We make and sell printing equipment to small sign-writing and decorating firms, who now paint murals by hand or paste up printed film.
They need a machine that stands in a furnished room and prints a picture straight onto the wall with UV-cured ink.

1. Volume is 300 a year. It is a mid-priced product: cost matters, but not ahead of print quality.
2. One set-up prints at least 2.8 m wide and 1.2 m high, with the lower edge no more than 450 mm above the floor. The wall may be only 4.2 m long and the ceiling 2.4 m high. The machine may take 1 m of floor out from the wall.
3. Print strokes run at 600 mm/s and moves along the wall at 100 mm/s. No seam between strokes may show from 2 m away.
4. Walls lean or bow by up to 80 mm, at slopes up to 1 in 25. Floors are out of level by up to 10 mm along the run.
5. The whole weighs no more than 75 kg, in loads of 25 kg or less, and stows no taller than 1.5 m for a van.
6. A push of 80 N at 1.5 m height, in any direction and anywhere along the wall, must not topple it.
7. It runs from a 230 V socket and draws about 400 W on average. One emergency stop ends all motion and light, and nothing may drop when power fails.
8. It takes our stock five-ink print head: 25.4 mm swath, nose 44 by 38 mm, M3 holes at 58 by 30 mm, working 5 mm from the wall. It holds at least 100 ml of each ink.
9. It takes our stock 10.4-inch panel computer (1.8 kg, M4 holes on a 75 mm square), which must tilt, and has a small tray for a mouse and up to 1 kg.
10. We have saws, lathes, mills, a laser, a press brake, coating, a wood router and printers in house. Suppliers do mouldings, castings, extrusions, gears, rubber and circuit boards.

The designer's answer:

**What the wall and room ask**

The head's 25.4 mm swath means about 110 strokes for 2.8 m, and each must land beside the last. So the long fast stroke should be the light axis and the slow step the heavy one: a carriage scans up and down, and the whole mast steps along the wall. I allow 48 kg for the machine and 16 kg for its track, both estimates.

**A levelled track under a narrow mast**

A frame as wide as the picture would need a beam over 3 m long, which is awkward in a van and sags when light. A base on free wheels is smaller, but its outer wheels would stand about 300 mm apart along the wall. A 1 mm bump then shifts the print by 1600/300 = 5 mm at 1.6 m height.

I choose a floor track of two slotted aluminium rails, 480 mm apart, in three 1.2 m frames. Sixteen levelling feet carry it. Their studs allow about 10 mm of lift, and 5 mm the other way before the castors touch. The castors only wheel the bare track about. Steel splice bars have tongues 8.08 mm wide in the 8.2 mm slots, so the running faces line up at each joint.

Eight acetal rollers run in the rails' bevelled top slots. An open toothed belt lies along the track, clamped at both ends, and loops over the travel pulley. A rack would need matching at every track joint; the belt does not.

**Holding the mast to the track**

The left-hand rollers are 121 mm from the machine's estimated centre of mass. Its weight alone resists tipping along the track with 471 N x 0.121 m = 57 N m, which a push of 42 N at 1.5 m overcomes. Four steel claws therefore reach into the rails' inner slots, 1 mm clear of the lips. When a corner lifts they catch, and the track's own length and weight join in. The price is 0.2 degrees of rock before they bite.

**A mast that folds**

The posts reach 2020 mm, so a one-piece mast left on its base fails the 1.5 m limit. A telescopic mast would put a step in the carriage's runway. Loose upper posts would mean unthreading belt and leads at every job. I hinge the upper leaf at 1290 mm. Folded, the highest rigid point is the hinge plate, at 1347 mm. Splice bars slide across the joint and lock it.

The two posts are 40 mm square extrusions, 220 mm apart. An 80 N push along the track puts 80 x 1.31 = 105 N m on their feet. Shared evenly, that is 105/2/0.020 = 2.6 kN in each M8 foot screw.

**The scan axis**

A screw drive cannot fold; a belt between the posts simply goes slack. A keeper holds it in mesh at the foot. Six acetal wheels run in the posts' outer slots, three on eccentric studs to take out play. Ground rails would run stiffer, but they would have to be cut and realigned at the fold.

The carriage with ink is about 7.7 kg. It needs 76 N to hold, 23 N to accelerate at 3 m/s² and a few newtons for friction: about 105 N. A 0.64 N m servo through 5:1 onto a 15.9 mm pulley radius gives 0.64 x 5/0.0159 = 201 N, or 180 N after losses. Its speed is 1800 rpm at 600 mm/s. The 1.3 N m power-off brake holds about 400 N at the belt.

**The step along the wall**

Travel needs about 50 N: 24 N for 0.5 m/s² and as much for rolling. The closed-loop stepper and 5:1 reducer are rated at 200 N, and 100 mm/s is only 300 rpm at the motor. Its 1000-line encoder resolves 100 mm/(4000 x 5) = 0.005 mm.

**Following the wall**

The head rides on a bar on a 12 mm miniature guide, driven by rack and pinion over 100 mm. At 30 mm/s against 600 mm/s it follows 1 in 20. About 2 kg moves, level. Reversing on a 1 in 25 slope takes 2 x 3/25 = 0.24 N, so the 28 N rated leaves over 27 N for guide and hose drag, and no brake is needed. Ultrasonic sensors above and below the head read the wall ahead of each stroke direction.

**Head, ink and light**

An 8 mm plate stands 0.3 mm in front of the nozzles and takes a knock for them. Dowels square it to the bar and the print head to it. Five 125 ml bottles ride on the carriage, so the hoses stay short. The 395 nm lamp hangs below the head.

**Power and the stop**

A cabinet on the mast holds a 24 V and a 48 V supply, the servo driver and a power board. A drag chain of 35 links takes power, signals and data to the carriage. The emergency stop opens two relays in series, cuts the lamp and applies the brake. One pole of each relay breaks the 48 V feed. A second pole breaks the 24 V for the carriage and the cabinet fans, since otherwise the gap drive would only sleep, and the pointing laser, ink stirrer and fans would run on. Nothing restarts until reset is pressed.

**Making 300 a year**

At this volume moulds and castings of our own do not pay. Posts, rails and deck beams are sawn 6063 extrusion. Covers are laser-cut and bent 1.2 mm steel, the most heavily loaded brackets 4 or 6 mm steel. Blocks that locate shafts or rollers are milled from 6061 flat bar, and wheels and studs are turned. Holes follow standard sizes so that the same drills and taps serve most pieces. Motors, gearboxes, belts, guide, chain, lamp and drivers are bought; three circuit boards are our own design, built by a supplier.

**Assembly and service**

Join and level the track, then roll the base on from one end before the belt anchors close it. Splice the lower posts to the stubs, run the carriage down onto them, add the upper leaf, thread the scan belt, hang the cabinet, and last fit the travel belt, its pulley's hood and the screen. Six screws free the carriage panel for the print board and gap drive. Four free the rear drive cover, with the cabinet left in place.

**Check against the brief**

- Volume: suits these processes. Cost: not costed; parts and shop time must be priced before release.
- Picture width: met, about 3.18 m between end sensors for 2.8 m.
- Picture height: met. The switches leave 1505 mm; two 60 mm ramps and the 22 mm spread of nozzle rows leave about 1.36 m, starting near 400 mm. The lamp, 110 mm below the nozzles, reaches only to about 1.73 m above the floor, so about 1.32 m can be cured, for 1.2 m from 450 mm or lower.
- Room: met. 3.78 m long with the tray, 2.05 m high with the carriage at the top, 0.85 m out from the wall, for 4.2, 2.4 and 1 m.
- Speeds: met by the sums above. Seams: to be tested.
- Wall: met in reach, about 90 mm between gap switches for 80 mm and 1 in 20 for 1 in 25, but with only 0.2 mm to spare at two screw heads, which must change (see below). Floor: met, 10 + 5 = 15 mm of levelling for 10 mm.
- Mass: about 71 kg by estimate, since the track's pieces add up to nearer 23 kg than the 16 kg allowed. The quick joint and cradle asked for below must share the rest, less than 4 kg, so this is to be weighed. Loads of 25 kg: missed while the mast stays folded on its base, about 33 kg even without cabinet and screen; met, with the base heaviest at about 18 kg, only after the scan belt is unclamped, the mast unspliced and the carriage lifted off. The scan drive must move onto the mast, and a quick joint at the deck let both lift off with stub posts, belt and carriage as one load: about 33 - 18 + 3 for the drive + 2 for the stub posts = 20 kg, before the joint's own weight. That joint must take the 2.6 kN of each foot screw without play, which is to be tested. Stowed height: met, 1.35 m.
- Push: weakest toward the wall; on the 64 kg first allowed, 628 N x 0.228 m = 143 N m, or 95 N at 1.5 m. That takes the track as rigid. With feet beside the castors only, the machine's centre would lie 44 mm beyond the last of them at the left end of travel. Each track end therefore has a cross member with two more feet 180 mm further out, which puts that centre 180 - 44 = 136 mm inside. An outward push of 80 N, 120 N m at the floor, still outweighs 471 N x 0.136 m = 64 N m. The track's 23 kg adds 226 N x 1.78 m = 402 N m, but only if its rails and joints carry the missing 56 N m, which must be worked out and then tested.
- Mains: 230 V met; 400 W average to be tested. Holding brake: met by the sum above. Emergency stop: missed as worded. It cuts all three drives, the head, the UV lamp, the pointing laser, the ink stirrer and the cabinet fans, but the fans inside the supplies run on, the screen and the pilot lamp stay lit, and the base's three optical sensors still send out their light; may they?
- Head, inks and computer: met. Nose window 45 x 39 mm, M3 holes at 58 x 30 mm; 125 ml each for 100 ml; M4 holes on 75 mm, tilting through 55 degrees. Tray: 1 kg at its corner to be tested for sag on its rubber washer.

Known trade-offs and open points: the lamp trails the head only on upward strokes, so ink laid downward waits for a later pass. Whether it spreads or bands first is to be tested; if so, the head must print upward only or gain a second lamp above it. Two screw heads stand 2.2 mm out from the head plate into the 5 mm wall gap. A wall slope of 1 in 25 takes another 58/25 = 2.3 mm, leaving 5 - 0.3 - 2.2 - 2.3 = 0.2 mm, so smaller heads sunk into the plate must replace them. Belts are open and covers vented, for indoor use only. The bare carriage can pinch with up to 500 + 76 = 576 N on its way down and UV light can escape beside the lamp, so a guard or force limit and a light skirt are still to be designed. Fingers could be drawn in at the travel pulley, its idlers and the top idler, so a bent hood covers the pulley, a folded guard closes in the idlers behind their hanger, and a 2 mm plate lies under the top idler between the belt's runs. Off the track, the base stands on its claws and nothing holds it down, so the mast must come off before the base leaves the track. The mast then needs a plywood cradle that grips its stub posts and keeps the vented ink bottles upright, its width worked out against tipping and its weight kept within the 75 kg. With the cabinet on, the leaf stops short of a full 180 degree fold.

I have not yet drawn the quick joint, with the scan drive on the mast, the cradle, the sunk screws, the carriage's guard or force limit, or the light skirt into the model that follows, and all of them hold up its release.

design.py (build123d, millimetres) builds the pieces and their assembly, and ends with product, the parts list, where each made piece names the folder of its shop programs. Part 1 of 5:

FILE: design.py
"""Vertical UV inkjet wall printer: a base travels on a floor track, a carriage scans a folding mast, a head follows the wall."""
import math

from build123d import *


X, Y, Z, ORIGIN = Vector(1, 0, 0), Vector(0, 1, 0), Vector(0, 0, 1), Vector(0, 0, 0)
SIDES = (-1, 1)
CUT = Mode.SUBTRACT

# Stock and standards
SHEET, BRACKET, PLATE, THICK = 1.2, 2, 4, 6  # covers, light brackets, flat plates, heavy brackets
BEND_R = {SHEET: 1.2, BRACKET: 2, PLATE: 4, THICK: 8}  # inside
PITCH = {3: 0.5, 4: 0.7, 5: 0.8, 6: 1, 8: 1.25}  # ISO metric coarse
TAP_DRILL = {3: 2.5, 4: 3.3, 5: 4.2, 6: 5, 8: 6.8}
CLEAR = {3: 3.4, 4: 4.5, 5: 5.5, 6: 6.6, 8: 8.5}
COUNTERBORE = {3: 6.5, 4: 8.5, 5: 10, 6: 11}
BUTTON_HEAD = {3: (5.7, 1.65, 2), 4: (7.6, 2.2, 2.5), 5: (9.5, 2.75, 3), 6: (10.5, 3.3, 4)}  # ISO 7380: across, high, key
CAP_HEAD = {3: (5.5, 3, 2.5), 4: (7, 4, 3), 5: (8.5, 5, 4), 6: (10, 6, 5), 8: (13, 8, 6)}  # ISO 4762
HEX_NUT = {4: (7, 3.2), 5: (8, 4.7), 6: (10, 5.2), 8: (13, 6.8), 12: (17, 3), 16: (19, 3), 18: (24, 4), 19: (22, 3), 20: (23, 3)}  # across flats, high
FLANGE_NUT = {6: (14.2, 6), 8: (17.9, 8)}  # ISO 4161: flange, high
WIDE_WASHER = {4: (12, 4.3, 1), 5: (15, 5.3, 1.2), 6: (18, 6.4, 1.6)}  # ISO 7093: across, bore, thick
DOWEL_D, DOWEL_L, DOWEL_TIGHT, DOWEL_SLIP, DOWEL_SLOT = 3, 8, 2.98, 3.02, 3.05  # ISO 2338, its two reamed holes, and the slot for the second of a pair
CLINCH = {3: (4.2, 6.3, 1.5), 4: (5.4, 7.9, 2)}  # shank, body, height
LEAD_IN, WASHER_T, SERRATED_T, SPRING_WASHER_T, STANDOFF_THREAD, KNOB_STUD, LUG_T, LUG_L = 0.4, 1.6, 0.5, 0.9, 5, 12, 0.8, 16
CLIP_T, CLIP_ASIDE, CLIP_H, CLIP_BORE = 3, 12, 14, 5

# Slotted profiles: face, opening, lip, room width, depth of the room's upright sides, depth of the floor
HEAVY = PROFILE, SLOT, LIP, SLOT_ROOM, SLOT_SIDE, SLOT_DEEP = 40, 8.2, 4, 14.2, 11, 13.5
LIGHT = CELL, CELL_SLOT, CELL_LIP, CELL_ROOM, CELL_SIDE, CELL_DEEP = 20, 6.2, 1.8, 10, 3.9, 6.5
HALF = PROFILE / 2
PROFILE_R, MOUTH_BEVEL, CORNER_BORE, CORNER_PITCH = 1.5, 1.7, 9.5, 27.2
CELL_VOID = [(3.4, 8.2), (3.4, 5.5), (6.5, 2.4)]  # a quarter of the void between two cells
SLOT_NUT_W, SLOT_NUT_T, CELL_NUT_W, CELL_NUT_T = 13.5, 6, 9.5, 4
SPLICE_L, SPLICE_W, SPLICE_HOLES = 120, 13, (-45, -15, 15, 45)
TONGUE_W, TONGUE_H, TONGUE_LEAD = SLOT - 0.12, 2, 1

# Track
FRAME_L, FRAMES, TRACK_START, GAUGE = 1200, 3, -2300, 480
TRACK_END = TRACK_START + FRAMES * FRAME_L
CROSS_IN, CROSS_L = 200, 600
CASTOR_H, CASTOR_D, CASTOR_W, CASTOR_TRAIL, CASTOR_STEM, CASTOR_Y, CASTOR_LIFT = 60, 40, 18, 18, 30, 200, 5
LEVEL_Y, LEVEL_D, LEVEL_H, LEVEL_STUD = 280, 40, 12, 90  # the feet stand outside the rails and lift the castors clear
CROSS_Z = CASTOR_H + CASTOR_LIFT  # underside
RAIL_Z = CROSS_Z + CELL  # underside
RAIL_TOP = RAIL_Z + PROFILE
ANCHOR_IN, ANCHOR_W, ANCHOR_H, ANCHOR_BLOCK_T, ANCHOR_SCREWS, TAKE_UP = 6, 60, 145, 15, 16, 9
BUFFER_D, TRACK_BUFFER_D, BUFFER_H, FOOT_BUFFER_H, BUFFER_STUD = 15, 25, 20, 30, 6

# Wheels, idlers and belts
BEARING_BORE, BEARING_D, BEARING_W, BEARING_RINGS = 8, 22, 7, (12.5, 13.1)  # 608
WHEEL_D, WHEEL_W, NOSE_R, WHEEL_SEAT, SEAT_LIP_D, BEAD_D, BEAD_RAMP = 34, 12, 5, 21.92, 19, 21.4, (3.3, 3.9)  # seat and bead
JOURNAL, COLLAR_D, COLLAR_L, STUD_BORE, ECCENTRIC, ECCENTRIC_FLATS, NIP = 7.99, 12, 5.5, 5.2, 0.5, 10, 0.1
WHEEL_OFFSET = COLLAR_L + BEARING_W / 2  # a wheel's middle from the face that carries it
NOSE_CENTRE, NOSE_HALF = WHEEL_D / 2 - NOSE_R, NOSE_R * math.cos(math.radians(45))
WHEEL_APEX = NOSE_CENTRE + 2 * NOSE_HALF  # where its two 45 degree flanks would meet
WHEEL_RIDE = WHEEL_APEX - SLOT / 2 - MOUTH_BEVEL  # its axis from the slotted face
BELT_PITCH, BELT_W, BELT_BACK, BELT_LAND, BELT_TOOTH, TOOTH_ROOT, TOOTH_TIP = 5, 15, 1.18, 0.57, 1.9, 3, 1.5  # HTD 5M
PULLEY_TEETH, PULLEY_FACE, PULLEY_RIM, PULLEY_RIM_D, PULLEY_HUB, PULLEY_HUB_L, PULLEY_GROOVE = 20, 17, 1.5, 36, 28, 8, 3.2
PULLEY_R, PULLEY_W = PULLEY_TEETH * BELT_PITCH / (2 * math.pi), PULLEY_FACE + 2 * PULLEY_RIM
IDLER_D, IDLER_RIM_D, IDLER_SEAT, IDLER_COLLAR, IDLER_Z = 28, 32, 22.02, 5, 143
IDLER_X = PULLEY_R + BELT_BACK + IDLER_D / 2
CLAMP_L, CLAMP_W, SCAN_CLAMP_W, CLAMP_T, CLAMP_SCREWS, CLAMP_GROOVE, CLAMP_PITCH = 40, 35, 50, 6, 24, 2, 50
PAD_T, PAD_CHANNEL, PAD_RIM = 7, 15.4, 1
TRAVEL_X, TRAVEL_Y, SCAN_Y = 120, -42, 105  # travel pulley, and the planes of the two belts
TRAVEL_BELT_Z = IDLER_Z - IDLER_D / 2 - BELT_BACK  # pitch line

# Base
DECK_Z, DECK_T, DECK_X, DECK_L, DECK_W, DECK_R = 190, 6, 70, 320, 540, 10
BLOCK_T, BLOCK_H, BLOCK_CORNER, BLOCK_NOTCH, ROLLER_PITCH = 12, 33, 4, (16, 4), 42
BLOCK_Y = GAUGE / 2 + WHEEL_OFFSET + BLOCK_T / 2
BEAM_X, BEAM_L, BEAM_W, BEAM_SCREWS = (-60, 200), 2 * BLOCK_Y + BLOCK_T, 3 * CELL, (90, 146)
BEAM_Z = DECK_Z - DECK_T - CELL / 2
TIE_L, TIE_Y, TIE_SCREWS = BEAM_X[1] - BEAM_X[0] - BEAM_W, (BEAM_L - CELL) / 2, 130
CLAW_W, CLAW_LEG, CLAW_FLANGE, CLAW_HEEL, CLAW_DOWEL_BACK, CLAW_R, CLAW_LEAD = 30, 19, (56, 34), 26, 15, 2, 4  # leg, heel and dowels from the screws
CLAW_GAP, CLAW_REACH, CLAW_PLAY = 8, 9, 1  # the leg off the rail, the toe into its slot, and under the slot's lip
CLAW_Y = GAUGE / 2 - HALF - CLAW_GAP - CLAW_LEG
CLAW_DROP = BEAM_Z - CELL / 2 - (RAIL_Z + HALF + SLOT / 2 - CLAW_PLAY)
HANGER_L, HANGER_H, HANGER_SCREWS = 96, 50, 30  # as long as the idlers reach, so that it guards them in front
HANGER_Y = TRAVEL_Y - BEARING_W - IDLER_COLLAR - BLOCK_T / 2
BELT_WINDOW = 44, 22
MOUNT, MOUNT_T, MOUNT_SCREWS = 65, 10, 36
DRIVE_Z = DECK_Z + MOUNT / 2
GEAR, GEAR_PILOT, GEAR_CIRCLE, GEAR_SHAFT = 60, 40, 52, 14  # output face of a size 60 gearbox
SHAFT_KEY, SHAFT_KEY_L, SHAFT_KEY_Z = 5, 20, 21  # DIN 6885 A
KEY_SEAT, KEYWAY_TOP = GEAR_SHAFT / 2 - 3, GEAR_SHAFT / 2 + 2.3  # from the axis, in shaft and hub
GEAR_TO_BELT = MOUNT_T + PULLEY_HUB_L + PULLEY_W / 2
REDUCER_L, GEARBOX_NECK, KEY_TURN = 55, 75, 36
HUB_WALL, HUB_Z, HUB_SLIT, HUB_SCREW = 9, (4, 16), 1.2, Vector(3.5, 3, 10)  # clamping hub on the motor shaft
NEMA23 = 57, 47.14, 38.1, 8, 21, 56  # square, hole square, pilot, shaft, shaft length, body length
SERVO60 = 60, 49.5, 50, 14, 30, 66  # 70 mm bolt circle
NEMA17 = 42, 31, 22, 5, 24, 40
MOTOR_FLANGE, SHAFT_FLAT, GEAR_THREAD, BRAKE_L, ENCODER_D, ENCODER_L = 5, 0.5, 11, 28, 52, 18
DRIVER_L, DRIVER_W, DRIVER_H, DRIVER_FOOT, DRIVER_SCREWS = 118, 76, 26, 3, 110
FRONT_COVER_AT, FRONT_COVER = Vector(62, -140, DECK_Z), (175, 115, 32)
DRIVE_COVER_AT, DRIVE_COVER = Vector(114, 114, DECK_Z), (156, 252, 74)
TRAVEL_DRIVER_AT = Vector(70, -155, DECK_Z)
GUARD_AT, GUARD, GUARD_TONGUE, GUARD_SCREWS = Vector(0, SCAN_Y - 14, DECK_Z), (44, 28, MOUNT), 22, 24
TRAVEL_GUARD_AT, TRAVEL_GUARD, TRAVEL_GUARD_LIFT = Vector(TRAVEL_X, TRAVEL_Y, DECK_Z), (50, 28, 55), 4  # its front clears the heads of the hanger's screws
IDLER_GUARD_AT, IDLER_GUARD, IDLER_GUARD_SCREWS = Vector(TRAVEL_X, TRAVEL_Y, DECK_Z - DECK_T), (50, 12, -14, -53), 66  # half its width, back, front, low
KEEPER, KEEPER_L, KEEPER_SCREWS = 15, 30, 18
FOOT, FOOT_SCREWS, BULKHEAD_SCREWS = 13, 120, 112
VENT_W, VENT_PITCH = 3.5, 8
GROMMET_HOLE, REAR_GROMMET_HOLE, GROMMET_BORE, GROMMET_LIP = 20, 28, 14, 2  # each hole passes its leads' plugs; the slit grommet goes in after them
FRONT_GROMMET, MOTOR_GROMMET, REAR_GROMMET = (8, 16), (-44, 16), (16, 30)  # along from the cover's middle, and above the deck
GUSSET, GUSSET_W, GUSSET_T, GUSSET_HOLE = 38, 36, 4, 20
TAB_X, TAB_Y, TAB_W, TAB_H, TAB_FOOT, TAB_EYE, TAB_SCREWS = 228, (TRAVEL_Y, 100), 40, 45, 22, 30, (15, 18)
END_TAB_AT = Vector(20, -20, DECK_Z - DECK_T)  # it hangs under the deck and looks the other way
PROXIMITY_D, PROXIMITY_L, PROXIMITY_OUT, HOME_OUT = 12, 30, 15, 7  # M12 x 1

# Mast
MAST_Y, POST_PITCH = 110, 220
POST_Y = NEAR_Y, FAR_Y = MAST_Y - POST_PITCH / 2, MAST_Y + POST_PITCH / 2
MAST_W = POST_PITCH + PROFILE
STUB_L, LOWER_L, UPPER_L, STUB_THREAD = 400, 700, 730, 24
SPLICE_Z = DECK_Z + STUB_L
FOLD_Z = SPLICE_Z + LOWER_L
MAST_TOP = FOLD_Z + UPPER_L
LOCK_SLIDE = 65
BRACE_Z, BRACE_H, BRACE_LIP, BRACE_SCREWS = (480, 1180, 1470, 1750), 54, 10, 26
FOLD_X, FOLD_ANGLE, DISC_R, DISC_SLOT_R, DISC_BACK, STRAP_W, STRAP_L = 26, 180, 57, 47, 8, 32, 85
DISC_SCREWS, ARM_SCREWS, HINGE_EYE = (35, 70), (-75, -105), 11
PIVOT_BORE, BUSH_D, BUSH_BORE, BUSH_PROUD = 8.02, 7.96, 4.2, 0.5
TOP_BEAM_H, TOP_BEAM_T, TOP_BEAM_CORNER = 50, 10, 4
TOP_BEAM_Z = MAST_TOP - TOP_BEAM_H / 2
SCAN_CENTRES = 1770
CHEEK_L, CHEEK_T, CHEEK_GAP, CHEEK_SLOT, CHEEK_BUFFER_X = 38, 10, 24, (22, 8.2), -12
CHEEK_PITCH = CHEEK_GAP + CHEEK_T
MOUNT_BUFFER_X = -26
LIMIT, LIMIT_SCREWS, LIMIT_Z = (30, 18, 10), 16, (335, 1912)  # they sense the gap motor's steel case
CLIP_Z = 1565, 1640

# Drag chain 16 x 30
LINK, LINK_H, LINK_W, LINK_WALL, LINK_PIN, LINK_PLAY, LINK_TURN, LINK_BACK, LINK_DISH = 30, 20, 40, 2.5, 6, 0.2, 36, 2, 0.5
LINK_ROOM, LINK_NECK = (LINK_W - 4 * LINK_WALL - 2 * LINK_PLAY, 16), LINK_H / 2 + 0.3
CHAIN_AT, LINKS_DOWN, LINKS = Vector(6, 58, 1160), 20.5, 35  # the loop stays off the deck while the foot buffer gives
HOOK_SCREWS, CHAIN_FOOT_SCREWS, CHAIN_FOOT_T, CHAIN_BUSH = 18, 52, 3, (20, 34)
COMB_L, COMB_W, TIE_BAND, TIE_LOOP = 16, 23, (3.6, 1), 9  # strain relief on the chain's foot

# Carriage: its pieces are measured from the middle of the plate's back
CARRIAGE_AT = Vector(-24, MAST_Y, 935)
CARRIAGE_L, CARRIAGE_H, CARRIAGE_T, CARRIAGE_DEEP, COVER_LAP = 310, 118, 6, 110, 1.5
WHEEL_Y, WHEEL_Z, WHEEL_BAR_W, WHEEL_BAR_SCREWS = MAST_W / 2 + WHEEL_RIDE, (-48, 0, 48), 20, 48
WHEEL_BAR_T = -CARRIAGE_AT.X - WHEEL_OFFSET
GUIDE_L, GUIDE_W, GUIDE_H, GUIDE_PITCH, GUIDE_SINK, GUIDE_Y, GUIDE_Z = 200, 12, 8, 25, 4.5, 42, -35  # MGN12 rail
RUNNER_L, RUNNER_W, RUNNER_H, RUNNER_GAP, RUNNER_SCREWS, RUNNER_Y = 45.4, 27, 13, 3, 20, (42, 92)  # MGN12H
GAP_STROKE = 100
GAP_OUT = WHEEL_Y - RUNNER_Y[1] - (RUNNER_L + CAP_HEAD[5][0]) / 2
GAP_STOP_Y = RUNNER_Y[0] + GAP_OUT - GAP_STROKE - (RUNNER_L + CAP_HEAD[5][0]) / 2
GAP_LIMIT_Y, GAP_LIMIT_Z = (-70, 21), -9  # the rack's end covers the one and leaves the other 4.5 before the stops
SLIDE_L, SLIDE_H, SLIDE_T, SLIDE_END_SCREWS, SLIDE_DOWELS = 407, 40, 8, 14, 30
SLIDE_DOWEL_DEEP, SLIDE_NOTCH_H, NOZZLE_SLOT_L = 6, 7, 4
SLIDE_AT = CARRIAGE_AT + Vector(-CARRIAGE_T - RUNNER_H - SLIDE_T / 2, 0, GUIDE_Z)  # middle of the bar's inner end
MODULE, PINION_TEETH, PRESSURE_ANGLE, BACKLASH, PINION_HUB, PINION_HUB_L, PINION_BORE = 1, 20, 20, 0.08, 16, 10, 5.02
RACK_L, RACK_H, RACK_SCREWS, RACK_GAPS = 160, 10, (7, 153), range(-12, 29)
PINION_R = MODULE * PINION_TEETH / 2
PINION_Y, PINION_Z = 56, GUIDE_Z + SLIDE_H / 2 + RACK_H - MODULE + PINION_R
COVER_SCREWS, MOTOR_LEAD_Z, MOTOR_LEAD_D, MOTOR_SEAT, GUIDE_DOWELS = 220, 44, 14, 22.02, 150
HATCH, HATCH_Z, HATCH_LAP, HATCH_SCREWS, HATCH_EAR = (270, 86), -5, (15, 6.5), (286, 72), (14, 12)
BUTTON_X, BUTTON_Z, BUTTON_D, BUTTON_L, DISPLAY_DEEP = -86, 25, 19, 26, 9
DISPLAY_Z, DISPLAY_VIEW, DISPLAY_SCREWS, KEY_Y, KEY_DROP, KEY_D = 9, (66, 16), (76, 34), (-14, 0, 14), 17, 5
CABLE_WINDOW_X, CABLE_WINDOW = -71, (56, 100)
TANKS, TANK_PITCH, TANK_X, TANK_D, TANK_H, TANK_NECK, TANK_NECK_H, TANK_OUTLET = 5, 56, -80, 52, 70, 36, 17, 16
CAP_D, CAP_H = 46, 16
TANK_BOX_W, TANK_LAP, TANK_SCREWS, LID_FOOT_SCREWS = 59, 15, (-140, 0, 140), (-84, 84)
STIRRER_SCREWS, STIRRER_H, OUTLET_D, OUTLET_L, TUBE_D = 21, 14, 8, 8, 4
STIRRER_WINDOW, STIR_BAR_D, STIR_BAR_L, TANK_WALL = 36, 6, 15, 1.5
COVER_TOP = CARRIAGE_H / 2 + SHEET
TANK_Y = [(k - (TANKS - 1) / 2) * TANK_PITCH for k in range(TANKS)]
SCAN_RANGE = (DECK_Z + MOUNT + FOOT_BUFFER_H + COVER_TOP - CARRIAGE_AT.Z, MAST_TOP - TOP_BEAM_H - BUFFER_H - (CLAMP_L + CLAMP_PITCH) / 2 - CARRIAGE_AT.Z)

# Head: its pieces are measured from the head plate's front, level with the slide bar
HEAD_W, HEAD_UP, HEAD_DOWN, HEAD_L, HEAD_T, FLOOR_T = 100, 59, 50, 110, 8, 5
HEAD_AT = SLIDE_AT + Vector((SLIDE_T - HEAD_W) / 2, SLIDE_L + HEAD_T, 0)
NOZZLE_X, NOZZLE, NOZZLE_SINK, NOZZLE_SCREWS, NOZZLE_FLANGE, NOZZLE_BODY = -12, (44, 38), 0.3, (58, 30), 3, 22
NOZZLE_CAP, NOZZLE_CAP_SCREWS, CAP_SEAL, CAP_SEAL_T, THUMB_SCREW_L = (50, 68), 56, (40, 34), 3, 10
DAMPER, DAMPER_PITCH, SPIKE_D, SPIKE_L = (30, 7, 36), 8.5, 3, 6
HOLDER_X, HOLDER_W, HOLDER_FOOT, HOLDER_FLAG, HOLDER_SCREWS = 18, 28, 20, 44, 14
DAMPER_BACK = -HEAD_T - NOZZLE_BODY - DAMPER[2]
HOUSING_BAR_Y, HOUSING_PLATE_Z, HOUSING_HOLES_Y, HOUSING_HOLES_PITCH, FLOOR_SCREWS = (-95, -30), (-35, 45), -25, 35, 70
LAMP_X, LAMP_Y, LAMP, LAMP_SCREWS, LAMP_STANDOFF = -22, -61, (50, 110, 40), 60, 35
LAMP_WINDOW = 44, 30
SONAR_BRACKET_X, SONAR_BRACKET, SONAR_SCREWS, SONAR_EYE = 18, (56, 24, 34), (36, 16), 21
LOW_SONAR_Y = -44  # forward and beside the lamp, so that only the wall lies in its beam
SONAR_X, SONAR_D, SONAR_L, SONAR_OUT, LASER_X, LASER_D, LASER_L = 13, 18, 60, 12, -14, 12, 40  # M18 x 1 and M12 x 1

# Cabinet: its pieces are measured from the middle of the back wall's lower edge
CABINET_AT = Vector(40, MAST_Y, 270)
CABINET_T, CABINET_H, CABINET_CUT, CABINET_LIP, CABINET_LIP_Z = 92, 555, (32, 45), 17, 36
CABINET_SCREW_Z, DOOR_SCREW_Z, DOOR_SCREW_Y, CABINET_SPACER_D, CABINET_STUD = (25, 520), (55, 270, 485), 120, 20, 45
SUPPLY, SUPPLY_H, SUPPLY_SCREWS, SUPPLY_Y, SUPPLY_Z, SUPPLY_STEP, SUPPLY_STEP_H = (215, 115), (30, 50), (150, 50), (-60, 60), 150, 17, 15
SERVO_DRIVER_Y, SERVO_DRIVER_Z = 72, 400
RESISTOR_AT, RESISTOR, RESISTOR_SCREWS, RESISTOR_FOOT, RESISTOR_TAGS = Vector(0, 65, 485), (50, 29, 16), (39.7, 21.4), 2.5, 70
PANEL_X, ROCKER_Z, ROCKER_CUT, PILOT_Z, PILOT_D, INLET_Z, INLET_CUT, INLET_SCREWS = 40, (492, 355), (28.5, 22), 432, 8, 400, (27.5, 31), 40  # IEC 60320 C14
SOCKET_D, BIG_SOCKET_D, FRONT_SOCKET_Z, REAR_X = 16, 20, 462, 58  # GX16 and GX20
REAR_PANEL = {"motor": (36, "Motor", BIG_SOCKET_D), "brake": (70, "Round", SOCKET_D), "encoder": (100, "Round", SOCKET_D), "base sensors": (130, "Round", SOCKET_D),
              "signals": (396, "Signal", BIG_SOCKET_D), "power": (430, "Round", SOCKET_D), "screen": (460, "Round", SOCKET_D), "top limit": (490, "Round", SOCKET_D)}  # height, kind, size
PLUG_L, SOCKET_DEEP, PANEL_DEEP, STOP_DEEP, TERMINAL_PITCH = 42, 12, 20, 28, 9.5
INLET_T, MAINS_PLUG, MAINS_PLUG_Y = 3, (23, 15), 4
FAN, FAN_T, FAN_SCREWS, FAN_Z = 40, 10, 32, (290, 340)
STOP_Z, RESET_Y, RESET_Z, NOZZLE_CAP_Z, MAINS_EARTH_Y, EARTH_Z, EARTH_PAD = 480, -60, 430, 380, -100, 290, 12

# Boards: outline, screw holes and the places of the plugs
BOARD_T = 1.6
POWER_BOARD, POWER_BOARD_AT, POWER_STANDOFF = (110, 170), Vector(0, -35, 405), 8
POWER_HOLES = [(x * 50, y * 80) for x in SIDES for y in (-1, 0, 1)]
POWER_PLUGS = {"24 V": (-25, -74), "48 V": (22, -74), "servo": (46, -28), "servo signals": (24, 12), "brake": (45, 16), "fans": (45, 32), "base sensors": (45, 52),
               "travel": (26, -10), "travel signals": (-45, 22), "lamp switch": (-43, -42), "pilot": (-45, 45), "stop": (32, 76), "reset": (-25, 25), "top limit": (12, 76),
               "carriage": (-18, 74), "carriage signals": (-6, 54), "screen": (-43, 62)}
PRINT_BOARD, PRINT_BOARD_AT, PRINT_STANDOFF = (224, 76), Vector(-CARRIAGE_T, -16, 18), 30
PRINT_HOLES = [(x, -8) for x in (-106, 0, 106)] + [(x, 16) for x in (-78, 32, 106)]
PRINT_PLUGS = {"power": (37, -14), "signals": (10, -24), "USB": (44, 10), "button": (88, 31), "display": (26, 31), "gap motor": (-72, 26), "gap limits": (90, 12),
               "stirrer": (-90, 31), "ribbon": (-103, 12), "lamp": (-97, -26), "sensors": (-74, -20)}
USB_SOCKET, USB_SOCKET_H, USB_NOSE, USB_NOSE_L, USB_PLUG, USB_PLUG_DROP = (12, 11), 16.3, (8.4, 7.7), 8, 15, 28  # USB type B
USB_LEGS, USB_LEG_D = [(s * 6, -1.1) for s in SIDES], 2.3
BRIDGE_AT, BRIDGE, BRIDGE_SCREWS, TRANSISTOR_PITCH = Vector(-CARRIAGE_T, -4, 36), (25, 64, 12), 50, 16
TRANSISTOR, TRANSISTOR_EYE, TRANSISTOR_TAB, TRANSISTOR_LEADS = (10, 15, 4.5), 3.3, 2.8, 16  # TO-220F; the leads' reach is from the eye to the board
HEAD_BOARD, HEAD_BOARD_AT, HEAD_STANDOFF = (72, 40), Vector(-10, -89, -HEAD_DOWN), 6
HEAD_HOLES = [(x * 32, y * 16) for x in SIDES for y in SIDES]
HEAD_PLUGS = {"ribbon": (0, -11), "head": (0, 11)}
RIBBON_WAYS, RIBBON_PITCH = 20, 1

# Screen, arm and tray
ARM_X, ARM_L, ARM_Y, ARM_Z = 24, 246, -54, 1067
ARM_BACK = ARM_Y + HALF
ARM_POST_SCREWS, ARM_SCREW_X, YOKE_SCREW_X = 22, (56, 105), (78, 102)
COLUMN_AT, COLUMN_L, COLUMN_LEAN, COLUMN_SCREWS, COLUMN_FRONT_SCREWS = Vector(107, ARM_BACK - CELL / 2, 882), 160, 5, (12, 140), 63
ARM_FOOT_Z, ARM_FOOT_H = 848, 24
ARM_FOOT_OUTLINE = [(15, -12), (88, -12), (118, 34), (116, 60), (56, 55), (56, 34), (37, 12), (15, 12)]
ARM_FOOT_SLOT = (74, 15), 38, 13, 54  # middle, length, width, angle
ARM_BRACKET_OUTLINE = [(15, -20), (42, -20), (45, -59), (105, -54), (99, 20), (15, 20)]
SCREEN_AT, SCREEN_TILT, SCREEN, SCREEN_VIEW, VESA = Vector(-22, -166, 1135), 34, (256, 204, 40), (216, 162), 75  # VESA 75, M4
TILT_RANGE, TILT_DROP, TILT_SLOT_R, EAR_X, EAR_W, SCREEN_PLATE = (-5, 50), 34, 24, 64, 44, 92
PORT_X, SPARE_PORT_X, PORT_Z, PORT, PORT_DEEP, LEAD_PLUG_L = (-12, 40), (-32, 14, 62), 15, (13, 6), 8, 24
POWER_KEY_X, POWER_KEY_D = 100, 14
WALL_PLUG_AT, WALL_PLUG_D, WALL_PLUG_L = Vector(-500, -400, 18.5), 37, 55  # CEE 7/7
YOKE_EYE = [(38, 10), (0, 15), (-13, 10), (-13, -10)]
YOKE_FOOT = 72
TRAY_X, TRAY_POST_D, TRAY_POST_L, TRAY_SPIGOT, TRAY_EYE = 210, 30, 46, 13.7, 14
TRAY_COLLAR_D, TRAY_COLLAR_L, TRAY_TONGUE_H = 34, 18, 3.5
TRAY_FLATS, TRAY_FLATS_L, TRAY_SOCKET, TRAY_SOCKET_R, TRAY_SOCKET_DEEP = 9.95, 3, (15, 10), 2.5, 2.5
TRAY_CAP_D, TRAY_CAP_T, TRAY_CAP_SINK, TRAY_CAP_EDGE, FRICTION_T, FRICTION_SQUEEZE = 34, 11, 6.5, 3, 4, 0.6
TRAY_SPIGOT_L = THICK + FRICTION_T - FRICTION_SQUEEZE
TRAY, TRAY_R, TRAY_OFFSET, TRAY_SWING, TRAY_PIN_R, TRAY_PIN, TRAY_PIN_L, TRAY_PIN_OUT = (210, 180), 40, (40, -65), 90, 10.5, 4, 14, 5


def grid(a, b):
    """The four corners of a hole pattern."""
    return [(i * a / 2, j * b / 2) for i in SIDES for j in SIDES]


def pair(middle, way, apart):
    return [Vector(middle) + way * (s * apart / 2) for s in SIDES]


def polar(r, angle):
    return r * math.cos(math.radians(angle)), r * math.sin(math.radians(angle))


def at(point, way=Z, across=None):
    """A place whose z lies along way, and whose x along across."""
    return Plane(origin=point, z_dir=way, x_dir=across or (Y if abs(way.X) > 0.9 else X)).location


def spot(place, *point):
    return (place * Pos(*point)).position


def shifted(datum, points):
    return [datum + Vector(p) for p in points]


def chain_headings(rolled=0):
    """Each link's turn about y, once the loop has rolled up by so many links."""
    return [90 + min(max((k + 1 - LINKS_DOWN + rolled) * LINK_TURN, 0), 180) for k in range(LINKS)]


def chain_bends(rolled):
    """What that adds to the bend at each link's pin."""
    drawn, now = chain_headings(), chain_headings(rolled)
    return {f"link {k + 1}": now[k] - now[k - 1] - drawn[k] + drawn[k - 1] for k in range(1, LINKS) if k != LINKS - 5}


# Places that two or more pieces share
CHAIN_PINS = [CHAIN_AT]
for heading in chain_headings():
    CHAIN_PINS.append(spot(Pos(CHAIN_PINS[-1]) * Rot(0, heading, 0), LINK, 0, 0))
CHAIN_FOOT = Vector((CHAIN_PINS[-1] - CARRIAGE_AT).X, CHAIN_AT.Y - MAST_Y, -COVER_TOP)
CHAIN_TIE = CARRIAGE_AT + CHAIN_FOOT + Vector((LINK_H - TIE_LOOP) / 2, 0, COMB_L - 3)
LEG_SPOTS = [p for y in (CASTOR_Y, LEVEL_Y) for p in pair(Y * CELL / 2, Z, 2 * y)]
BLOCK_SPOTS = [p for x in BEAM_X for s in SIDES for p in pair((x, s * BLOCK_Y, DECK_Z), X, CELL)]
BEAM_SPOTS = [Vector(x + s * CELL, TRAVEL_Y + y, DECK_Z) for x, s in zip(BEAM_X, SIDES) for y in sorted(y for apart in BEAM_SCREWS for y in (-apart / 2, apart / 2))]
TIE_SPOTS = [p for s in SIDES for p in pair((DECK_X, s * TIE_Y, DECK_Z), X, TIE_SCREWS)]
CLAW_PLACES = [at((x, s * CLAW_Y, BEAM_Z - CELL / 2), Z, X * s) for x in BEAM_X for s in SIDES]
CLAW_FEET, CLAW_DOWEL_SPOTS = pair(ORIGIN, X, 2 * CELL), pair(-Y * CLAW_DOWEL_BACK, X, CELL)
HANGER_SPOTS = pair((TRAVEL_X, HANGER_Y, DECK_Z), X, HANGER_SCREWS)
TRAVEL_FLANGE, SCAN_FLANGE = Vector(TRAVEL_X, TRAVEL_Y + GEAR_TO_BELT, DRIVE_Z), Vector(0, SCAN_Y + GEAR_TO_BELT, DRIVE_Z)
MOUNT_SPOTS = [p for f in (TRAVEL_FLANGE, SCAN_FLANGE) for p in pair((f.X, f.Y - MOUNT_T / 2, DECK_Z), X, MOUNT_SCREWS)]
POST_SPOTS = [Vector(0, y, DECK_Z) for y in POST_Y]
GUSSET_SPOTS = shifted(-X * (HALF + GUSSET_HOLE), POST_SPOTS)
FRONT_FEET = [(x, y, 0) for x, y in grid(FOOT_SCREWS, FRONT_COVER[1] + FOOT + 2)]
DRIVE_FEET = [*pair(X * (DRIVE_COVER[0] + FOOT + 2) / 2, Y, 1.5 * FOOT_SCREWS), *pair(Y * (DRIVE_COVER[1] + FOOT + 2) / 2, X, FOOT_SCREWS)]
BULKHEAD_FEET = pair(Y * (FOOT + 4 - DRIVE_COVER[1]) / 2, X, BULKHEAD_SCREWS)
TAB_FEET = pair(-X * TAB_SCREWS[0], Y, TAB_SCREWS[1])
TAB_SPOTS = [p for y in TAB_Y for p in shifted(Vector(TAB_X, y, DECK_Z), TAB_FEET)]
END_TAB = Pos(END_TAB_AT) * Rot(0, 180, 0)
END_TAB_SPOTS = [spot(END_TAB, *p) for p in TAB_FEET]
KEEPER_SPOTS = pair((0, SCAN_Y, DECK_Z), X, KEEPER_SCREWS)
DECK_EARTH, DECK_CLIP = Vector(30, 50, DECK_Z), Vector(48, 200, DECK_Z)
GUARD_FEET = pair(-Y * (FOOT + 2) / 2, X, GUARD_SCREWS)
TRAVEL_GUARD_FEET = pair(ORIGIN, X, TRAVEL_GUARD[0] + FOOT + 2)
IDLER_GUARD_FEET = pair(Y * (IDLER_GUARD[1] + (FOOT + 2) / 2), X, IDLER_GUARD_SCREWS)
TOP_GUARD_SPOTS = [(x, -CHEEK_PITCH / 2, 0) for x in (CHEEK_BUFFER_X, 0)]
DRIVER_SPOTS = pair(TRAVEL_DRIVER_AT, X, DRIVER_SCREWS)
GEAR_HOLES = [(*polar(GEAR_CIRCLE / 2, a), 0) for a in range(0, 360, 90)]
PULLEY_SCREWS = -Z * (PULLEY_W + PULLEY_HUB_L) / 2
REDUCER_MOTOR, GEARBOX_MOTOR = Pos(0, 0, -REDUCER_L), at((GEARBOX_NECK, 0, -GEAR / 2), -X)
FOLD_CLAMP = polar(DISC_SLOT_R, -FOLD_ANGLE / 2)
INSIDE = -CARRIAGE_T  # the carriage plate's inner face
WHEEL_BAR_SPOTS = [(INSIDE, y, z) for y, z in grid(2 * WHEEL_Y, WHEEL_BAR_SCREWS)]
GUIDE_SPOTS = [(INSIDE, GUIDE_Y - GUIDE_L / 2 + (k + 0.5) * GUIDE_PITCH, GUIDE_Z) for k in range(GUIDE_L // GUIDE_PITCH)]
GUIDE_DOWEL_SPOTS = pair((0, GUIDE_Y, GUIDE_Z - (GUIDE_W + DOWEL_D) / 2), Y, GUIDE_DOWELS)
GAP_MOTOR_SPOTS = [(INSIDE, PINION_Y + y, PINION_Z + z) for y, z in grid(NEMA17[1], NEMA17[1])]
GAP_LIMIT_SPOTS = [p for y in GAP_LIMIT_Y for p in pair((INSIDE, y, GAP_LIMIT_Z), Y, LIMIT_SCREWS)]
GAP_STOP_SPOT = (INSIDE, GAP_STOP_Y, -WHEEL_BAR_SCREWS / 2)
CLAMP_SPOTS = [(0, SCAN_Y - MAST_Y + y, z) for y, z in grid(CLAMP_SCREWS, CLAMP_PITCH)]
COVER_SPOTS = {s: pair((INSIDE / 2, 0, s * CARRIAGE_H / 2), Y, COVER_SCREWS) for s in SIDES}
RUNNER_SPOTS = [(-SLIDE_T / 2, middle + y, z) for middle in RUNNER_Y for y, z in grid(RUNNER_SCREWS, RUNNER_SCREWS)]
HATCH_EARS = pair((-CARRIAGE_DEEP, 0, HATCH_Z), Z, HATCH[1] + 2)
HATCH_SPOTS = [(-CARRIAGE_DEEP, y, HATCH_Z + z) for y, z in grid(*HATCH_SCREWS)] + HATCH_EARS
LAMP_CLIP = Vector(-74, 138, -COVER_TOP)
DISPLAY_SPOTS = [(-CARRIAGE_DEEP, y, DISPLAY_Z + z) for y, z in grid(*DISPLAY_SCREWS)]
TANK_BOX_SPOTS = [(-CARRIAGE_DEEP, y, COVER_TOP - TANK_LAP + 6) for y in TANK_SCREWS]
LID_SKIRT_SPOTS = [(-CARRIAGE_DEEP - SHEET, y, COVER_TOP + TANK_H - TANK_LAP + 7) for y in TANK_SCREWS]
LID_FOOT_SPOTS = [(TANK_BOX_W - CARRIAGE_DEEP + 9, y, COVER_TOP) for y in LID_FOOT_SCREWS]
STIRRER_SPOTS = [(TANK_X + s * STIRRER_SCREWS, TANK_Y[-1] - STIRRER_SCREWS, COVER_TOP) for s in SIDES]
PRINT_BOARD_SEAT = at(PRINT_BOARD_AT, -X, -Y)
BRIDGE_SPOTS = pair(BRIDGE_AT, Y, BRIDGE_SCREWS)
TRANSISTOR_SPOTS = [BRIDGE_AT + Vector(TRANSISTOR_LEADS - PRINT_STANDOFF, k * TRANSISTOR_PITCH, BRIDGE[2] / 2) for k in (-1, 0, 1)]
USB_PLACE = Pos(CARRIAGE_AT) * PRINT_BOARD_SEAT * Pos(*PRINT_PLUGS["USB"], PRINT_STANDOFF + BOARD_T + USB_SOCKET_H)
POWER_BOARD_SEAT = at(POWER_BOARD_AT, X, Y)
NOZZLE_SPOTS = [(NOZZLE_X + x, -HEAD_T, z) for x, z in grid(*NOZZLE_SCREWS)]
NOZZLE_DOWEL_SPOTS = pair(X * NOZZLE_X, X, NOZZLE_SCREWS[0])
SLIDE_END_SPOTS, SLIDE_DOWEL_SPOTS = (pair(X * (HEAD_W - SLIDE_T) / 2, Z, apart) for apart in (SLIDE_END_SCREWS, SLIDE_DOWELS))
FLOOR_SPOTS = pair((0, -HEAD_T / 2, -HEAD_DOWN), X, FLOOR_SCREWS)
LAMP_SPOTS = pair((LAMP_X, LAMP_Y, -HEAD_DOWN), Y, LAMP_SCREWS)
HOLDER_FEET = pair((HOLDER_X, DAMPER_BACK + HOLDER_FOOT - 7, -HEAD_DOWN), X, HOLDER_SCREWS)
SONAR_SEATS = {1: Pos(SONAR_BRACKET_X, -HEAD_L, HEAD_UP + SHEET), -1: Pos(SONAR_BRACKET_X, LOW_SONAR_Y, -HEAD_DOWN - FLOOR_T) * Rot(180, 0, 0)}
SONAR_FEET = {s: [spot(seat, *p) for p in pair(Y * SONAR_SCREWS[1], X, SONAR_SCREWS[0])] for s, seat in SONAR_SEATS.items()}
HOUSING_LEFT = [(-HEAD_W / 2, -HEAD_T / 2, z) for z in HOUSING_PLATE_Z]
HOUSING_RIGHT = [(HEAD_W / 2, y, 0) for y in HOUSING_BAR_Y]
CABINET_SPOTS = [p for z in CABINET_SCREW_Z for p in pair(Z * z, Y, POST_PITCH)]
SUPPLY_SPOTS = [(0, middle + y, SUPPLY_Z + z) for middle in SUPPLY_Y for z, y in grid(*SUPPLY_SCREWS)]
SERVO_DRIVER_SPOTS = pair((0, SERVO_DRIVER_Y, SERVO_DRIVER_Z), Z, DRIVER_SCREWS)
RESISTOR_SPOTS = [RESISTOR_AT + Vector(0, *RESISTOR_SCREWS) * (s / 2) for s in SIDES]
MAINS_EARTH, BOND_EARTH, DOOR_EARTH = Vector(0, MAINS_EARTH_Y, EARTH_Z), Z * EARTH_Z, Vector(CABINET_T, 0, EARTH_Z)
DOOR_LUG = (Y + Z).normalized()
DOOR_SPOTS = [(CABINET_T, s * DOOR_SCREW_Y, z) for s in SIDES for z in DOOR_SCREW_Z]
PANEL = Vector(PANEL_X, -MAST_W / 2, 0)
REAR = Vector(REAR_X, MAST_W / 2, 0)
SOCKETS = [(CABINET_AT + PANEL + Z * FRONT_SOCKET_Z, -Y, "Round", SOCKET_D)] + [(CABINET_AT + REAR + Z * z, Y, kind, d) for z, kind, d in REAR_PANEL.values()]
FAN_SPOTS = [REAR + Vector(x, 0, middle + z) for middle in FAN_Z for x, z in grid(FAN_SCREWS, FAN_SCREWS)]
BUTTON_AT = CARRIAGE_AT + Vector(BUTTON_X, -CARRIAGE_L / 2 - SHEET, BUTTON_Z)
STOP_AT, RESET_AT, NOZZLE_CAP_AT = shifted(CABINET_AT + X * CABINET_T, [Z * STOP_Z, (0, RESET_Y, RESET_Z), Z * NOZZLE_CAP_Z])
NOZZLE_CAP_SPOTS = pair(NOZZLE_CAP_AT, Z, NOZZLE_CAP_SCREWS)
MAINS_AT = CABINET_AT + PANEL + Vector(0, -INLET_T, INLET_Z + MAINS_PLUG_Y)
COLUMN_PLACE = Pos(COLUMN_AT) * Rot(0, -COLUMN_LEAN, 0)
COLUMN_SPOTS = [[spot(COLUMN_PLACE, s * CELL, CELL / 2, z) for s in SIDES] for z in COLUMN_SCREWS]
ARM_FOOT_AT, ARM_BRACKET_AT = Vector(HALF, ARM_BACK, ARM_FOOT_Z), Vector(HALF, ARM_BACK, ARM_Z)
SCREEN_PLACE = Pos(SCREEN_AT) * Rot(SCREEN_TILT, 0, 0)
PORT_SPOTS, SPARE_PORT_SPOTS, (POWER_KEY_SPOT,) = ([(x, 6 - SCREEN[1] / 2, PORT_Z) for x in xs] for xs in (PORT_X, SPARE_PORT_X, [POWER_KEY_X]))
TILT_AT = spot(SCREEN_PLACE, EAR_X, 0, -TILT_DROP)
YOKE_SPOTS = [Vector(x, ARM_Y - HALF, ARM_Z) for x in YOKE_SCREW_X]
TRAY_AT = Vector(TRAY_X, ARM_Y, ARM_Z - HALF - TRAY_POST_L)


# Features
def block(xs, ys, zs, mode=Mode.ADD):
    with Locations((sum(xs) / 2, sum(ys) / 2, sum(zs) / 2)):
        Box(abs(xs[1] - xs[0]), abs(ys[1] - ys[0]), abs(zs[1] - zs[0]), mode=mode)


def span(size, middle=0):
    return middle - size / 2, middle + size / 2


def bosses(points, way, d, length, mode=Mode.ADD):
    with Locations(*[at(p, way) for p in points]):
        Cylinder(d / 2, length, align=(Align.CENTER, Align.CENTER, Align.MIN), mode=mode)


def disc(d, z0, z1, mode=Mode.ADD):
    bosses([Z * z0], Z, d, z1 - z0, mode)


def holes(points, way, d, depth):
    bosses(points, way, d, depth, CUT)


def blind_threads(points, way, d, depth):
    holes(points, way, d, depth)
    holes(points, way, TAP_DRILL[d], depth + 3 * PITCH[d])


def counterbores(points, way, d, sink, depth):
    holes(points, way, CLEAR[d], depth)
    holes(points, way, COUNTERBORE[d], sink)


def pads(points, way, size, r, depth, mode=Mode.ADD):
    """Rounded rectangles: size is along x (along y on faces that look along x), then across."""
    with BuildSketch(*[Plane(at(p, way)) for p in points]) as outline:
        RectangleRounded(*size, r) if r else Rectangle(*size)
    extrude(outline.sketch, amount=depth, dir=way, mode=mode)


def windows(points, way, size, r, depth):
    pads(points, way, size, r, depth, CUT)


def vents(points, way, length, width=VENT_W, turn=90):
    with BuildSketch(*[Plane(at(p, way)) for p in points]) as slots:
        SlotOverall(length, width, rotation=turn)
    extrude(slots.sketch, amount=SHEET, dir=way, mode=CUT)


def row(middle, way, count, pitch=VENT_PITCH):
    return [Vector(middle) + way * ((k - (count - 1) / 2) * pitch) for k in range(count)]


def prism(plane, corners, reach, r=0, mode=Mode.ADD):
    with BuildSketch(plane.offset(reach[0])) as outline:
        Polygon(*corners, align=None)
        if r:
            fillet(outline.vertices(), r)
    extrude(outline.sketch, amount=reach[1] - reach[0], dir=plane.z_dir, mode=mode)


def hexagon(flats, z0, z1, mode=Mode.ADD):
    prism(Plane.XY, [polar(flats / math.sqrt(3), a) for a in range(0, 360, 60)], (z0, z1), mode=mode)


def turned(corners, mode=Mode.ADD):
    """A body of revolution about z from (diameter, z) corners."""
    with BuildSketch(Plane.XZ) as half:
        Polygon(*[(d / 2, z) for d, z in corners], align=None)
    revolve(half.sketch, Axis.Z, mode=mode)


def folded(plane, corners, t, reach):
    """A strip of sheet, bent at each corner; its thickness lies to the left of the line."""
    line = [Vector(c) for c in corners]
    lefts = [Z.cross(b - a).normalized() for a, b in zip(line, line[1:])]
    other = [p + (m + n) * (t / (1 + m.dot(n))) for p, m, n in zip(line, lefts[:1] + lefts, lefts + lefts[-1:])]
    with BuildSketch(plane.offset(reach[0])) as section:
        Polygon(*line, *other[::-1], align=None)
        for p, q, m, n in zip(line[1:], other[1:], lefts, lefts[1:]):
            for corner, r in zip((p, q) if m.cross(n).Z > 0 else (q, p), (BEND_R[t] + t, BEND_R[t])):
                fillet(section.vertices().sort_by_distance(corner)[0], r)
    extrude(section.sketch, amount=reach[1] - reach[0], dir=plane.z_dir)


def arc_slot(plane, r, angles, width, depth):
    with BuildSketch(plane) as slot:
        SlotArc(Edge.make_three_point_arc(*[polar(r, a) for a in (angles[0], sum(angles) / 2, angles[1])]), width)
    extrude(slot.sketch, amount=depth, dir=plane.z_dir, mode=CUT)


def slot_outline(face, opening, lip, room, side, deep):
    half = [(face / 2 + 1, opening / 2), (face / 2 - lip, opening / 2), (face / 2 - lip, room / 2), (face / 2 - side, room / 2), (face / 2 - deep, room / 2 - deep + side)]
    return half + [(x, -y) for x, y in half[::-1]]


def heavy_section():
    """40 x 40 with four 8 mm slots, whose mouths are bevelled for the wheels, a centre bore for M8 and four corner bores."""
    with BuildSketch() as section:
        RectangleRounded(PROFILE, PROFILE, PROFILE_R)
        with PolarLocations(0, 4):
            Polygon(*slot_outline(*HEAVY), align=None, mode=CUT)
        chamfer([v for v in section.vertices() if abs(math.hypot(v.X, v.Y) - math.hypot(HALF, SLOT / 2)) < 0.01], MOUTH_BEVEL)
        Circle(TAP_DRILL[8] / 2, mode=CUT)
        with GridLocations(CORNER_PITCH, CORNER_PITCH, 2, 2):
            Circle(CORNER_BORE / 2, mode=CUT)
    return section.sketch


def light_section(cells):
    """20 mm high and so many 20 mm cells wide, with 6 mm slots."""
    middles = row(ORIGIN, X, cells, CELL)
    right = CELL_VOID + [(x, -y) for x, y in CELL_VOID[::-1]]
    with BuildSketch() as section:
        RectangleRounded(cells * CELL, CELL, PROFILE_R)
        with Locations(*[Pos(p) * Rot(0, 0, a) for p in middles for a in (90, 270)], Pos(middles[-1]), Pos(middles[0]) * Rot(0, 0, 180)):
            Polygon(*slot_outline(*LIGHT), align=None, mode=CUT)
        with Locations(*middles):
            Circle(TAP_DRILL[5] / 2, mode=CUT)
        for p in row(ORIGIN, X, cells - 1, CELL):
            with Locations(p):
                Polygon(*right[::-1], *[(-x, y) for x, y in right], align=None, mode=CUT)
    return section.sketch


def belt_teeth(point, middles):
    """The toothed side of a belt; point(s, depth) lies s along the pitch line and depth toward the teeth."""
    tooth = [(-TOOTH_ROOT / 2, 0), (-TOOTH_TIP / 2, BELT_TOOTH), (TOOTH_TIP / 2, BELT_TOOTH), (TOOTH_ROOT / 2, 0)]
    return [point(s + u, BELT_LAND + depth) for s in middles for u, depth in tooth]


def belt_grooves(length, width):
    with GridLocations(BELT_PITCH, 1, length // BELT_PITCH, 1):
        Box(TOOTH_ROOT, width, 2 * CLAMP_GROOVE, mode=CUT)


def pulley_rim():
    with BuildSketch() as teeth:
        Circle(PULLEY_R - BELT_LAND)
        with PolarLocations(PULLEY_R - 2 * BELT_LAND, PULLEY_TEETH):
            Circle(PULLEY_GROOVE / 2, mode=CUT)
    extrude(teeth.sketch, amount=PULLEY_FACE / 2, both=True)
    disc(PULLEY_RIM_D, PULLEY_FACE / 2, PULLEY_W / 2)
    disc(PULLEY_RIM_D, -PULLEY_W / 2, -PULLEY_FACE / 2)

def stud_body(collar, journal):
    turned([(0, 0), (COLLAR_D, 0), (COLLAR_D, collar), (JOURNAL, collar), (JOURNAL, collar + journal - NIP - LEAD_IN),
            (JOURNAL - 2 * LEAD_IN, collar + journal - NIP), (0, collar + journal - NIP)])


def bearing_seat(d, width, bearings, bead=False):
    """A bore for bearings that go in from +z against a lip; a bead at its mouth closes behind them."""
    floor, mouth = -bearings * BEARING_W / 2, BEAD_D if bead else d
    turned([(0, -width / 2), (SEAT_LIP_D, -width / 2), (SEAT_LIP_D, floor), (d, floor), *zip((d, mouth), BEAD_RAMP if bead else ()),
            (mouth, width / 2 - LEAD_IN), (mouth + 2 * LEAD_IN, width / 2), (0, width / 2)], CUT)


def bush_body(plate, bore):
    """It stands proud of the coated plate, so that the screw tightens on it and the plate still turns."""
    turned([(bore, 0), (BUSH_D - 2 * LEAD_IN, 0), (BUSH_D, LEAD_IN), (BUSH_D, plate + BUSH_PROUD), (bore, plate + BUSH_PROUD)])


# Track
def make_track_rail():
    with BuildPart() as rail:
        extrude(heavy_section(), amount=FRAME_L)
    return rail.part


def make_cross_member():
    with BuildPart() as member:
        extrude(light_section(2), amount=CROSS_L / 2, both=True)
        holes([(x, CELL / 2, z) for x, z in grid(CELL, GAUGE)], -Y, CLEAR[5], CELL)
        holes(LEG_SPOTS, -Y, CLEAR[8], CELL)
    return member.part


def make_splice_bar():
    """Its tongue fits between the slot's lips, and so lines up the running bevels of the two lengths that it joins."""
    with BuildPart() as bar:
        block(span(SPLICE_L), span(TONGUE_W), (0, TONGUE_H))
        chamfer(bar.edges().filter_by(Axis.Z), TONGUE_LEAD)
        block(span(SPLICE_L), span(SPLICE_W), (-SLOT_NUT_T, 0))
        holes([(x, 0, TONGUE_H) for x in SPLICE_HOLES], -Z, 6, TONGUE_H + SLOT_NUT_T)
    return bar.part


def make_fishplate():
    with BuildPart() as plate:
        pads([ORIGIN], Z, (SPLICE_L, PROFILE - 4), 4, PLATE)
        holes([X * x for x in SPLICE_HOLES], Z, CLEAR[6], PLATE)
    return plate.part


def make_belt_anchor():
    """Reaches from the last cross member but one to the track's end"""
    inner = CROSS_IN - ANCHOR_IN
    with BuildPart() as anchor:
        folded(Plane.XZ, [(-CELL, 0), (inner + THICK, 0), (inner + THICK, ANCHOR_H)], THICK, span(ANCHOR_W))
        fillet(anchor.edges().filter_by(Axis.X).group_by(Axis.Z)[-1], 8)
        holes(pair(ORIGIN, X, CELL), Z, CLEAR[5], THICK)
        holes(pair((inner, 0, TRAVEL_BELT_Z - BELT_LAND - ANCHOR_BLOCK_T / 2 - RAIL_Z), Y, ANCHOR_SCREWS), X, CLEAR[5], THICK)
        holes([(inner, 0, BEAM_Z - RAIL_Z)], X, 6, THICK)
    return anchor.part


def make_anchor_block():
    """Two screws draw it toward the anchor and so tension the travel belt"""
    with BuildPart() as seat:
        block(span(CLAMP_L), span(CLAMP_W), (-ANCHOR_BLOCK_T, 0))
        belt_grooves(CLAMP_L, CLAMP_W)
        for s in SIDES:
            block(span(CLAMP_L), (s * PAD_CHANNEL / 2, s * CLAMP_W), (-CLAMP_GROOVE, 0), CUT)
        holes(pair(ORIGIN, Y, CLAMP_SCREWS), -Z, 4, ANCHOR_BLOCK_T)
        blind_threads(pair((CLAMP_L / 2, 0, -ANCHOR_BLOCK_T / 2), Y, ANCHOR_SCREWS), -X, 5, 15)
    return seat.part


def make_belt_clamp():
    """Grips both ends of the scan belt, and meets the top buffer across its middle"""
    with BuildPart() as clamp:
        block(span(CLAMP_L + CLAMP_PITCH), span(SCAN_CLAMP_W), (-CLAMP_T, 0))
        belt_grooves(CLAMP_L + CLAMP_PITCH, SCAN_CLAMP_W)
        holes([(x, y, 0) for x, y in grid(CLAMP_PITCH, CLAMP_SCREWS)], -Z, CLEAR[4], CLAMP_T)
    return clamp.part


def make_belt_pad():
    with BuildPart() as pad:
        block(span(CLAMP_L), span(CLAMP_W), (0, PAD_T + PAD_RIM))
        block(span(CLAMP_L), span(PAD_CHANNEL), (PAD_T, PAD_T + PAD_RIM), CUT)
        holes(pair(ORIGIN, Y, CLAMP_SCREWS), Z, CLEAR[4], PAD_T + PAD_RIM)
    return pad.part


# Wheels and idlers
def make_wheel():
    """A round nose between two straight flanks, which lie flat on the bevels of the slot."""
    side, nose = ([(WHEEL_APEX - z, s * z) for s in SIDES] for z in (WHEEL_W / 2, NOSE_HALF))
    with BuildPart() as wheel:
        with BuildSketch(Plane.XZ):
            with BuildLine():
                Polyline(nose[1], side[1], (0, WHEEL_W / 2), (0, -WHEEL_W / 2), side[0], nose[0])
                ThreePointArc(nose[0], (WHEEL_D / 2, 0), nose[1])
            make_face()
        revolve(axis=Axis.Z)
        bearing_seat(WHEEL_SEAT, WHEEL_W, 1, bead=True)
    return wheel.part


def make_wheel_stud():
    with BuildPart() as stud:
        stud_body(COLLAR_L, BEARING_W)
        Hole(STUD_BORE / 2)
    return stud.part


def make_eccentric_stud():
    """Turned by its flats, it preloads the carriage's wheels"""
    with BuildPart() as stud:
        stud_body(COLLAR_L, BEARING_W)
        for s in SIDES:
            block(span(COLLAR_D), (s * ECCENTRIC_FLATS / 2, s * COLLAR_D), (0, COLLAR_L - 1), CUT)
        with Locations(X * ECCENTRIC):
            Hole(STUD_BORE / 2)
    return stud.part


def make_idler_stud():
    with BuildPart() as stud:
        stud_body(IDLER_COLLAR, 2 * BEARING_W)
        Hole(STUD_BORE / 2)
    return stud.part


def make_belt_idler():
    with BuildPart() as idler:
        disc(IDLER_D, *span(PULLEY_W))
        disc(IDLER_RIM_D, PULLEY_FACE / 2, PULLEY_W / 2)
        disc(IDLER_RIM_D, -PULLEY_W / 2, -PULLEY_FACE / 2)
        bearing_seat(IDLER_SEAT, PULLEY_W, 2)
    return idler.part


# Base
def make_deck():
    top, feet = -Z * DECK_Z, shifted(FRONT_COVER_AT, FRONT_FEET) + shifted(DRIVE_COVER_AT, DRIVE_FEET + BULKHEAD_FEET) + shifted(GUARD_AT, GUARD_FEET) + shifted(TRAVEL_GUARD_AT, TRAVEL_GUARD_FEET)
    with BuildPart() as deck:
        pads([X * DECK_X], -Z, (DECK_L, DECK_W), DECK_R, DECK_T)
        windows([(TRAVEL_X, TRAVEL_Y, 0)], -Z, BELT_WINDOW, 3, DECK_T)
        holes(shifted(top, BLOCK_SPOTS + BEAM_SPOTS + TIE_SPOTS + HANGER_SPOTS + MOUNT_SPOTS), -Z, CLEAR[5], DECK_T)
        holes(shifted(top, POST_SPOTS), -Z, CLEAR[8], DECK_T)
        holes(shifted(top, GUSSET_SPOTS), -Z, 6, DECK_T)
        holes(shifted(top, KEEPER_SPOTS), -Z, CLEAR[4], DECK_T)
        holes(shifted(top, feet + TAB_SPOTS + DRIVER_SPOTS + [DECK_EARTH, DECK_CLIP]), -Z, 4, DECK_T)
        holes(shifted(top, END_TAB_SPOTS + shifted(IDLER_GUARD_AT, IDLER_GUARD_FEET)), Z, 4, DECK_T)
    return deck.part


def make_deck_beam():
    with BuildPart() as beam:
        extrude(light_section(3), amount=BEAM_L / 2, both=True)
        holes([(x, CELL / 2, z) for x, z in grid(CELL, 2 * BLOCK_Y)], -Y, CLEAR[5], CELL)
        holes([(x, CELL / 2, z) for x, z in grid(CELL, 2 * (CLAW_Y - CLAW_DOWEL_BACK))], -Y, CLEAR[DOWEL_D], CELL)  # for the claws' dowels
    return beam.part


def make_deck_tie():
    with BuildPart() as tie:
        extrude(light_section(1), amount=TIE_L / 2, both=True)
    return tie.part


def axle_block(length, height, axles, drop, screws):
    """A bar that hangs by its top edge and carries two axles."""
    c = BLOCK_CORNER
    prism(Plane.XY, [(length / 2, 0), (-length / 2, 0), (-length / 2, c - height), (c - length / 2, -height), (length / 2 - c, -height), (length / 2, c - height)], span(BLOCK_T))
    holes(pair((0, -drop, BLOCK_T / 2), X, axles), -Z, 5, BLOCK_T)
    blind_threads(pair(ORIGIN, X, screws), -Y, 5, 16)


def make_roller_block():
    with BuildPart() as holder:
        axle_block(BEAM_W, BLOCK_H, ROLLER_PITCH, BEAM_Z - CELL / 2 - RAIL_TOP - WHEEL_RIDE, CELL)
        block(span(BLOCK_NOTCH[0]), (-BLOCK_H, BLOCK_NOTCH[1] - BLOCK_H), span(BLOCK_T), CUT)
    return holder.part


def make_rail_claw():
    """Its toe runs clear in the rail's inner slot, and catches under the slot's lip as soon as its corner of the base lifts"""
    tip = CLAW_LEG + CLAW_GAP + CLAW_REACH
    with BuildPart() as claw:
        folded(Plane.YZ, [(tip, -CLAW_DROP), (CLAW_LEG, -CLAW_DROP), (CLAW_LEG, 0), (0, 0)], PLATE, span(CLAW_W))
        chamfer(claw.edges().filter_by(Axis.Z).group_by(Axis.Y)[-1], CLAW_LEAD)
        pads([Y * (CLAW_FLANGE[1] / 2 - CLAW_HEEL)], -Z, CLAW_FLANGE, CLAW_R, PLATE)
        fillet(claw.edges().filter_by(Axis.Z).sort_by_distance(ORIGIN)[:2], CLAW_R)
        holes(CLAW_FEET, -Z, CLEAR[5], PLATE)
        holes(CLAW_DOWEL_SPOTS, -Z, DOWEL_TIGHT, PLATE)
    return claw.part


def make_idler_hanger():
    with BuildPart() as hanger:
        axle_block(HANGER_L, HANGER_H, 2 * IDLER_X, DECK_Z - DECK_T - IDLER_Z, HANGER_SCREWS)
    return hanger.part


def make_motor_mount():
    with BuildPart() as mount:
        block(span(MOUNT), span(MOUNT), (0, MOUNT_T))
        turned([(0, 0), (GEAR_PILOT + 2 * LEAD_IN, 0), (GEAR_PILOT, LEAD_IN), (GEAR_PILOT, MOUNT_T), (0, MOUNT_T)], CUT)
        holes(GEAR_HOLES, Z, CLEAR[5], MOUNT_T)
        blind_threads(pair((0, -MOUNT / 2, MOUNT_T / 2), X, MOUNT_SCREWS), Y, 5, 12)
        blind_threads([(MOUNT_BUFFER_X, MOUNT / 2, MOUNT_T / 2)], -Y, 4, 10)
    return mount.part
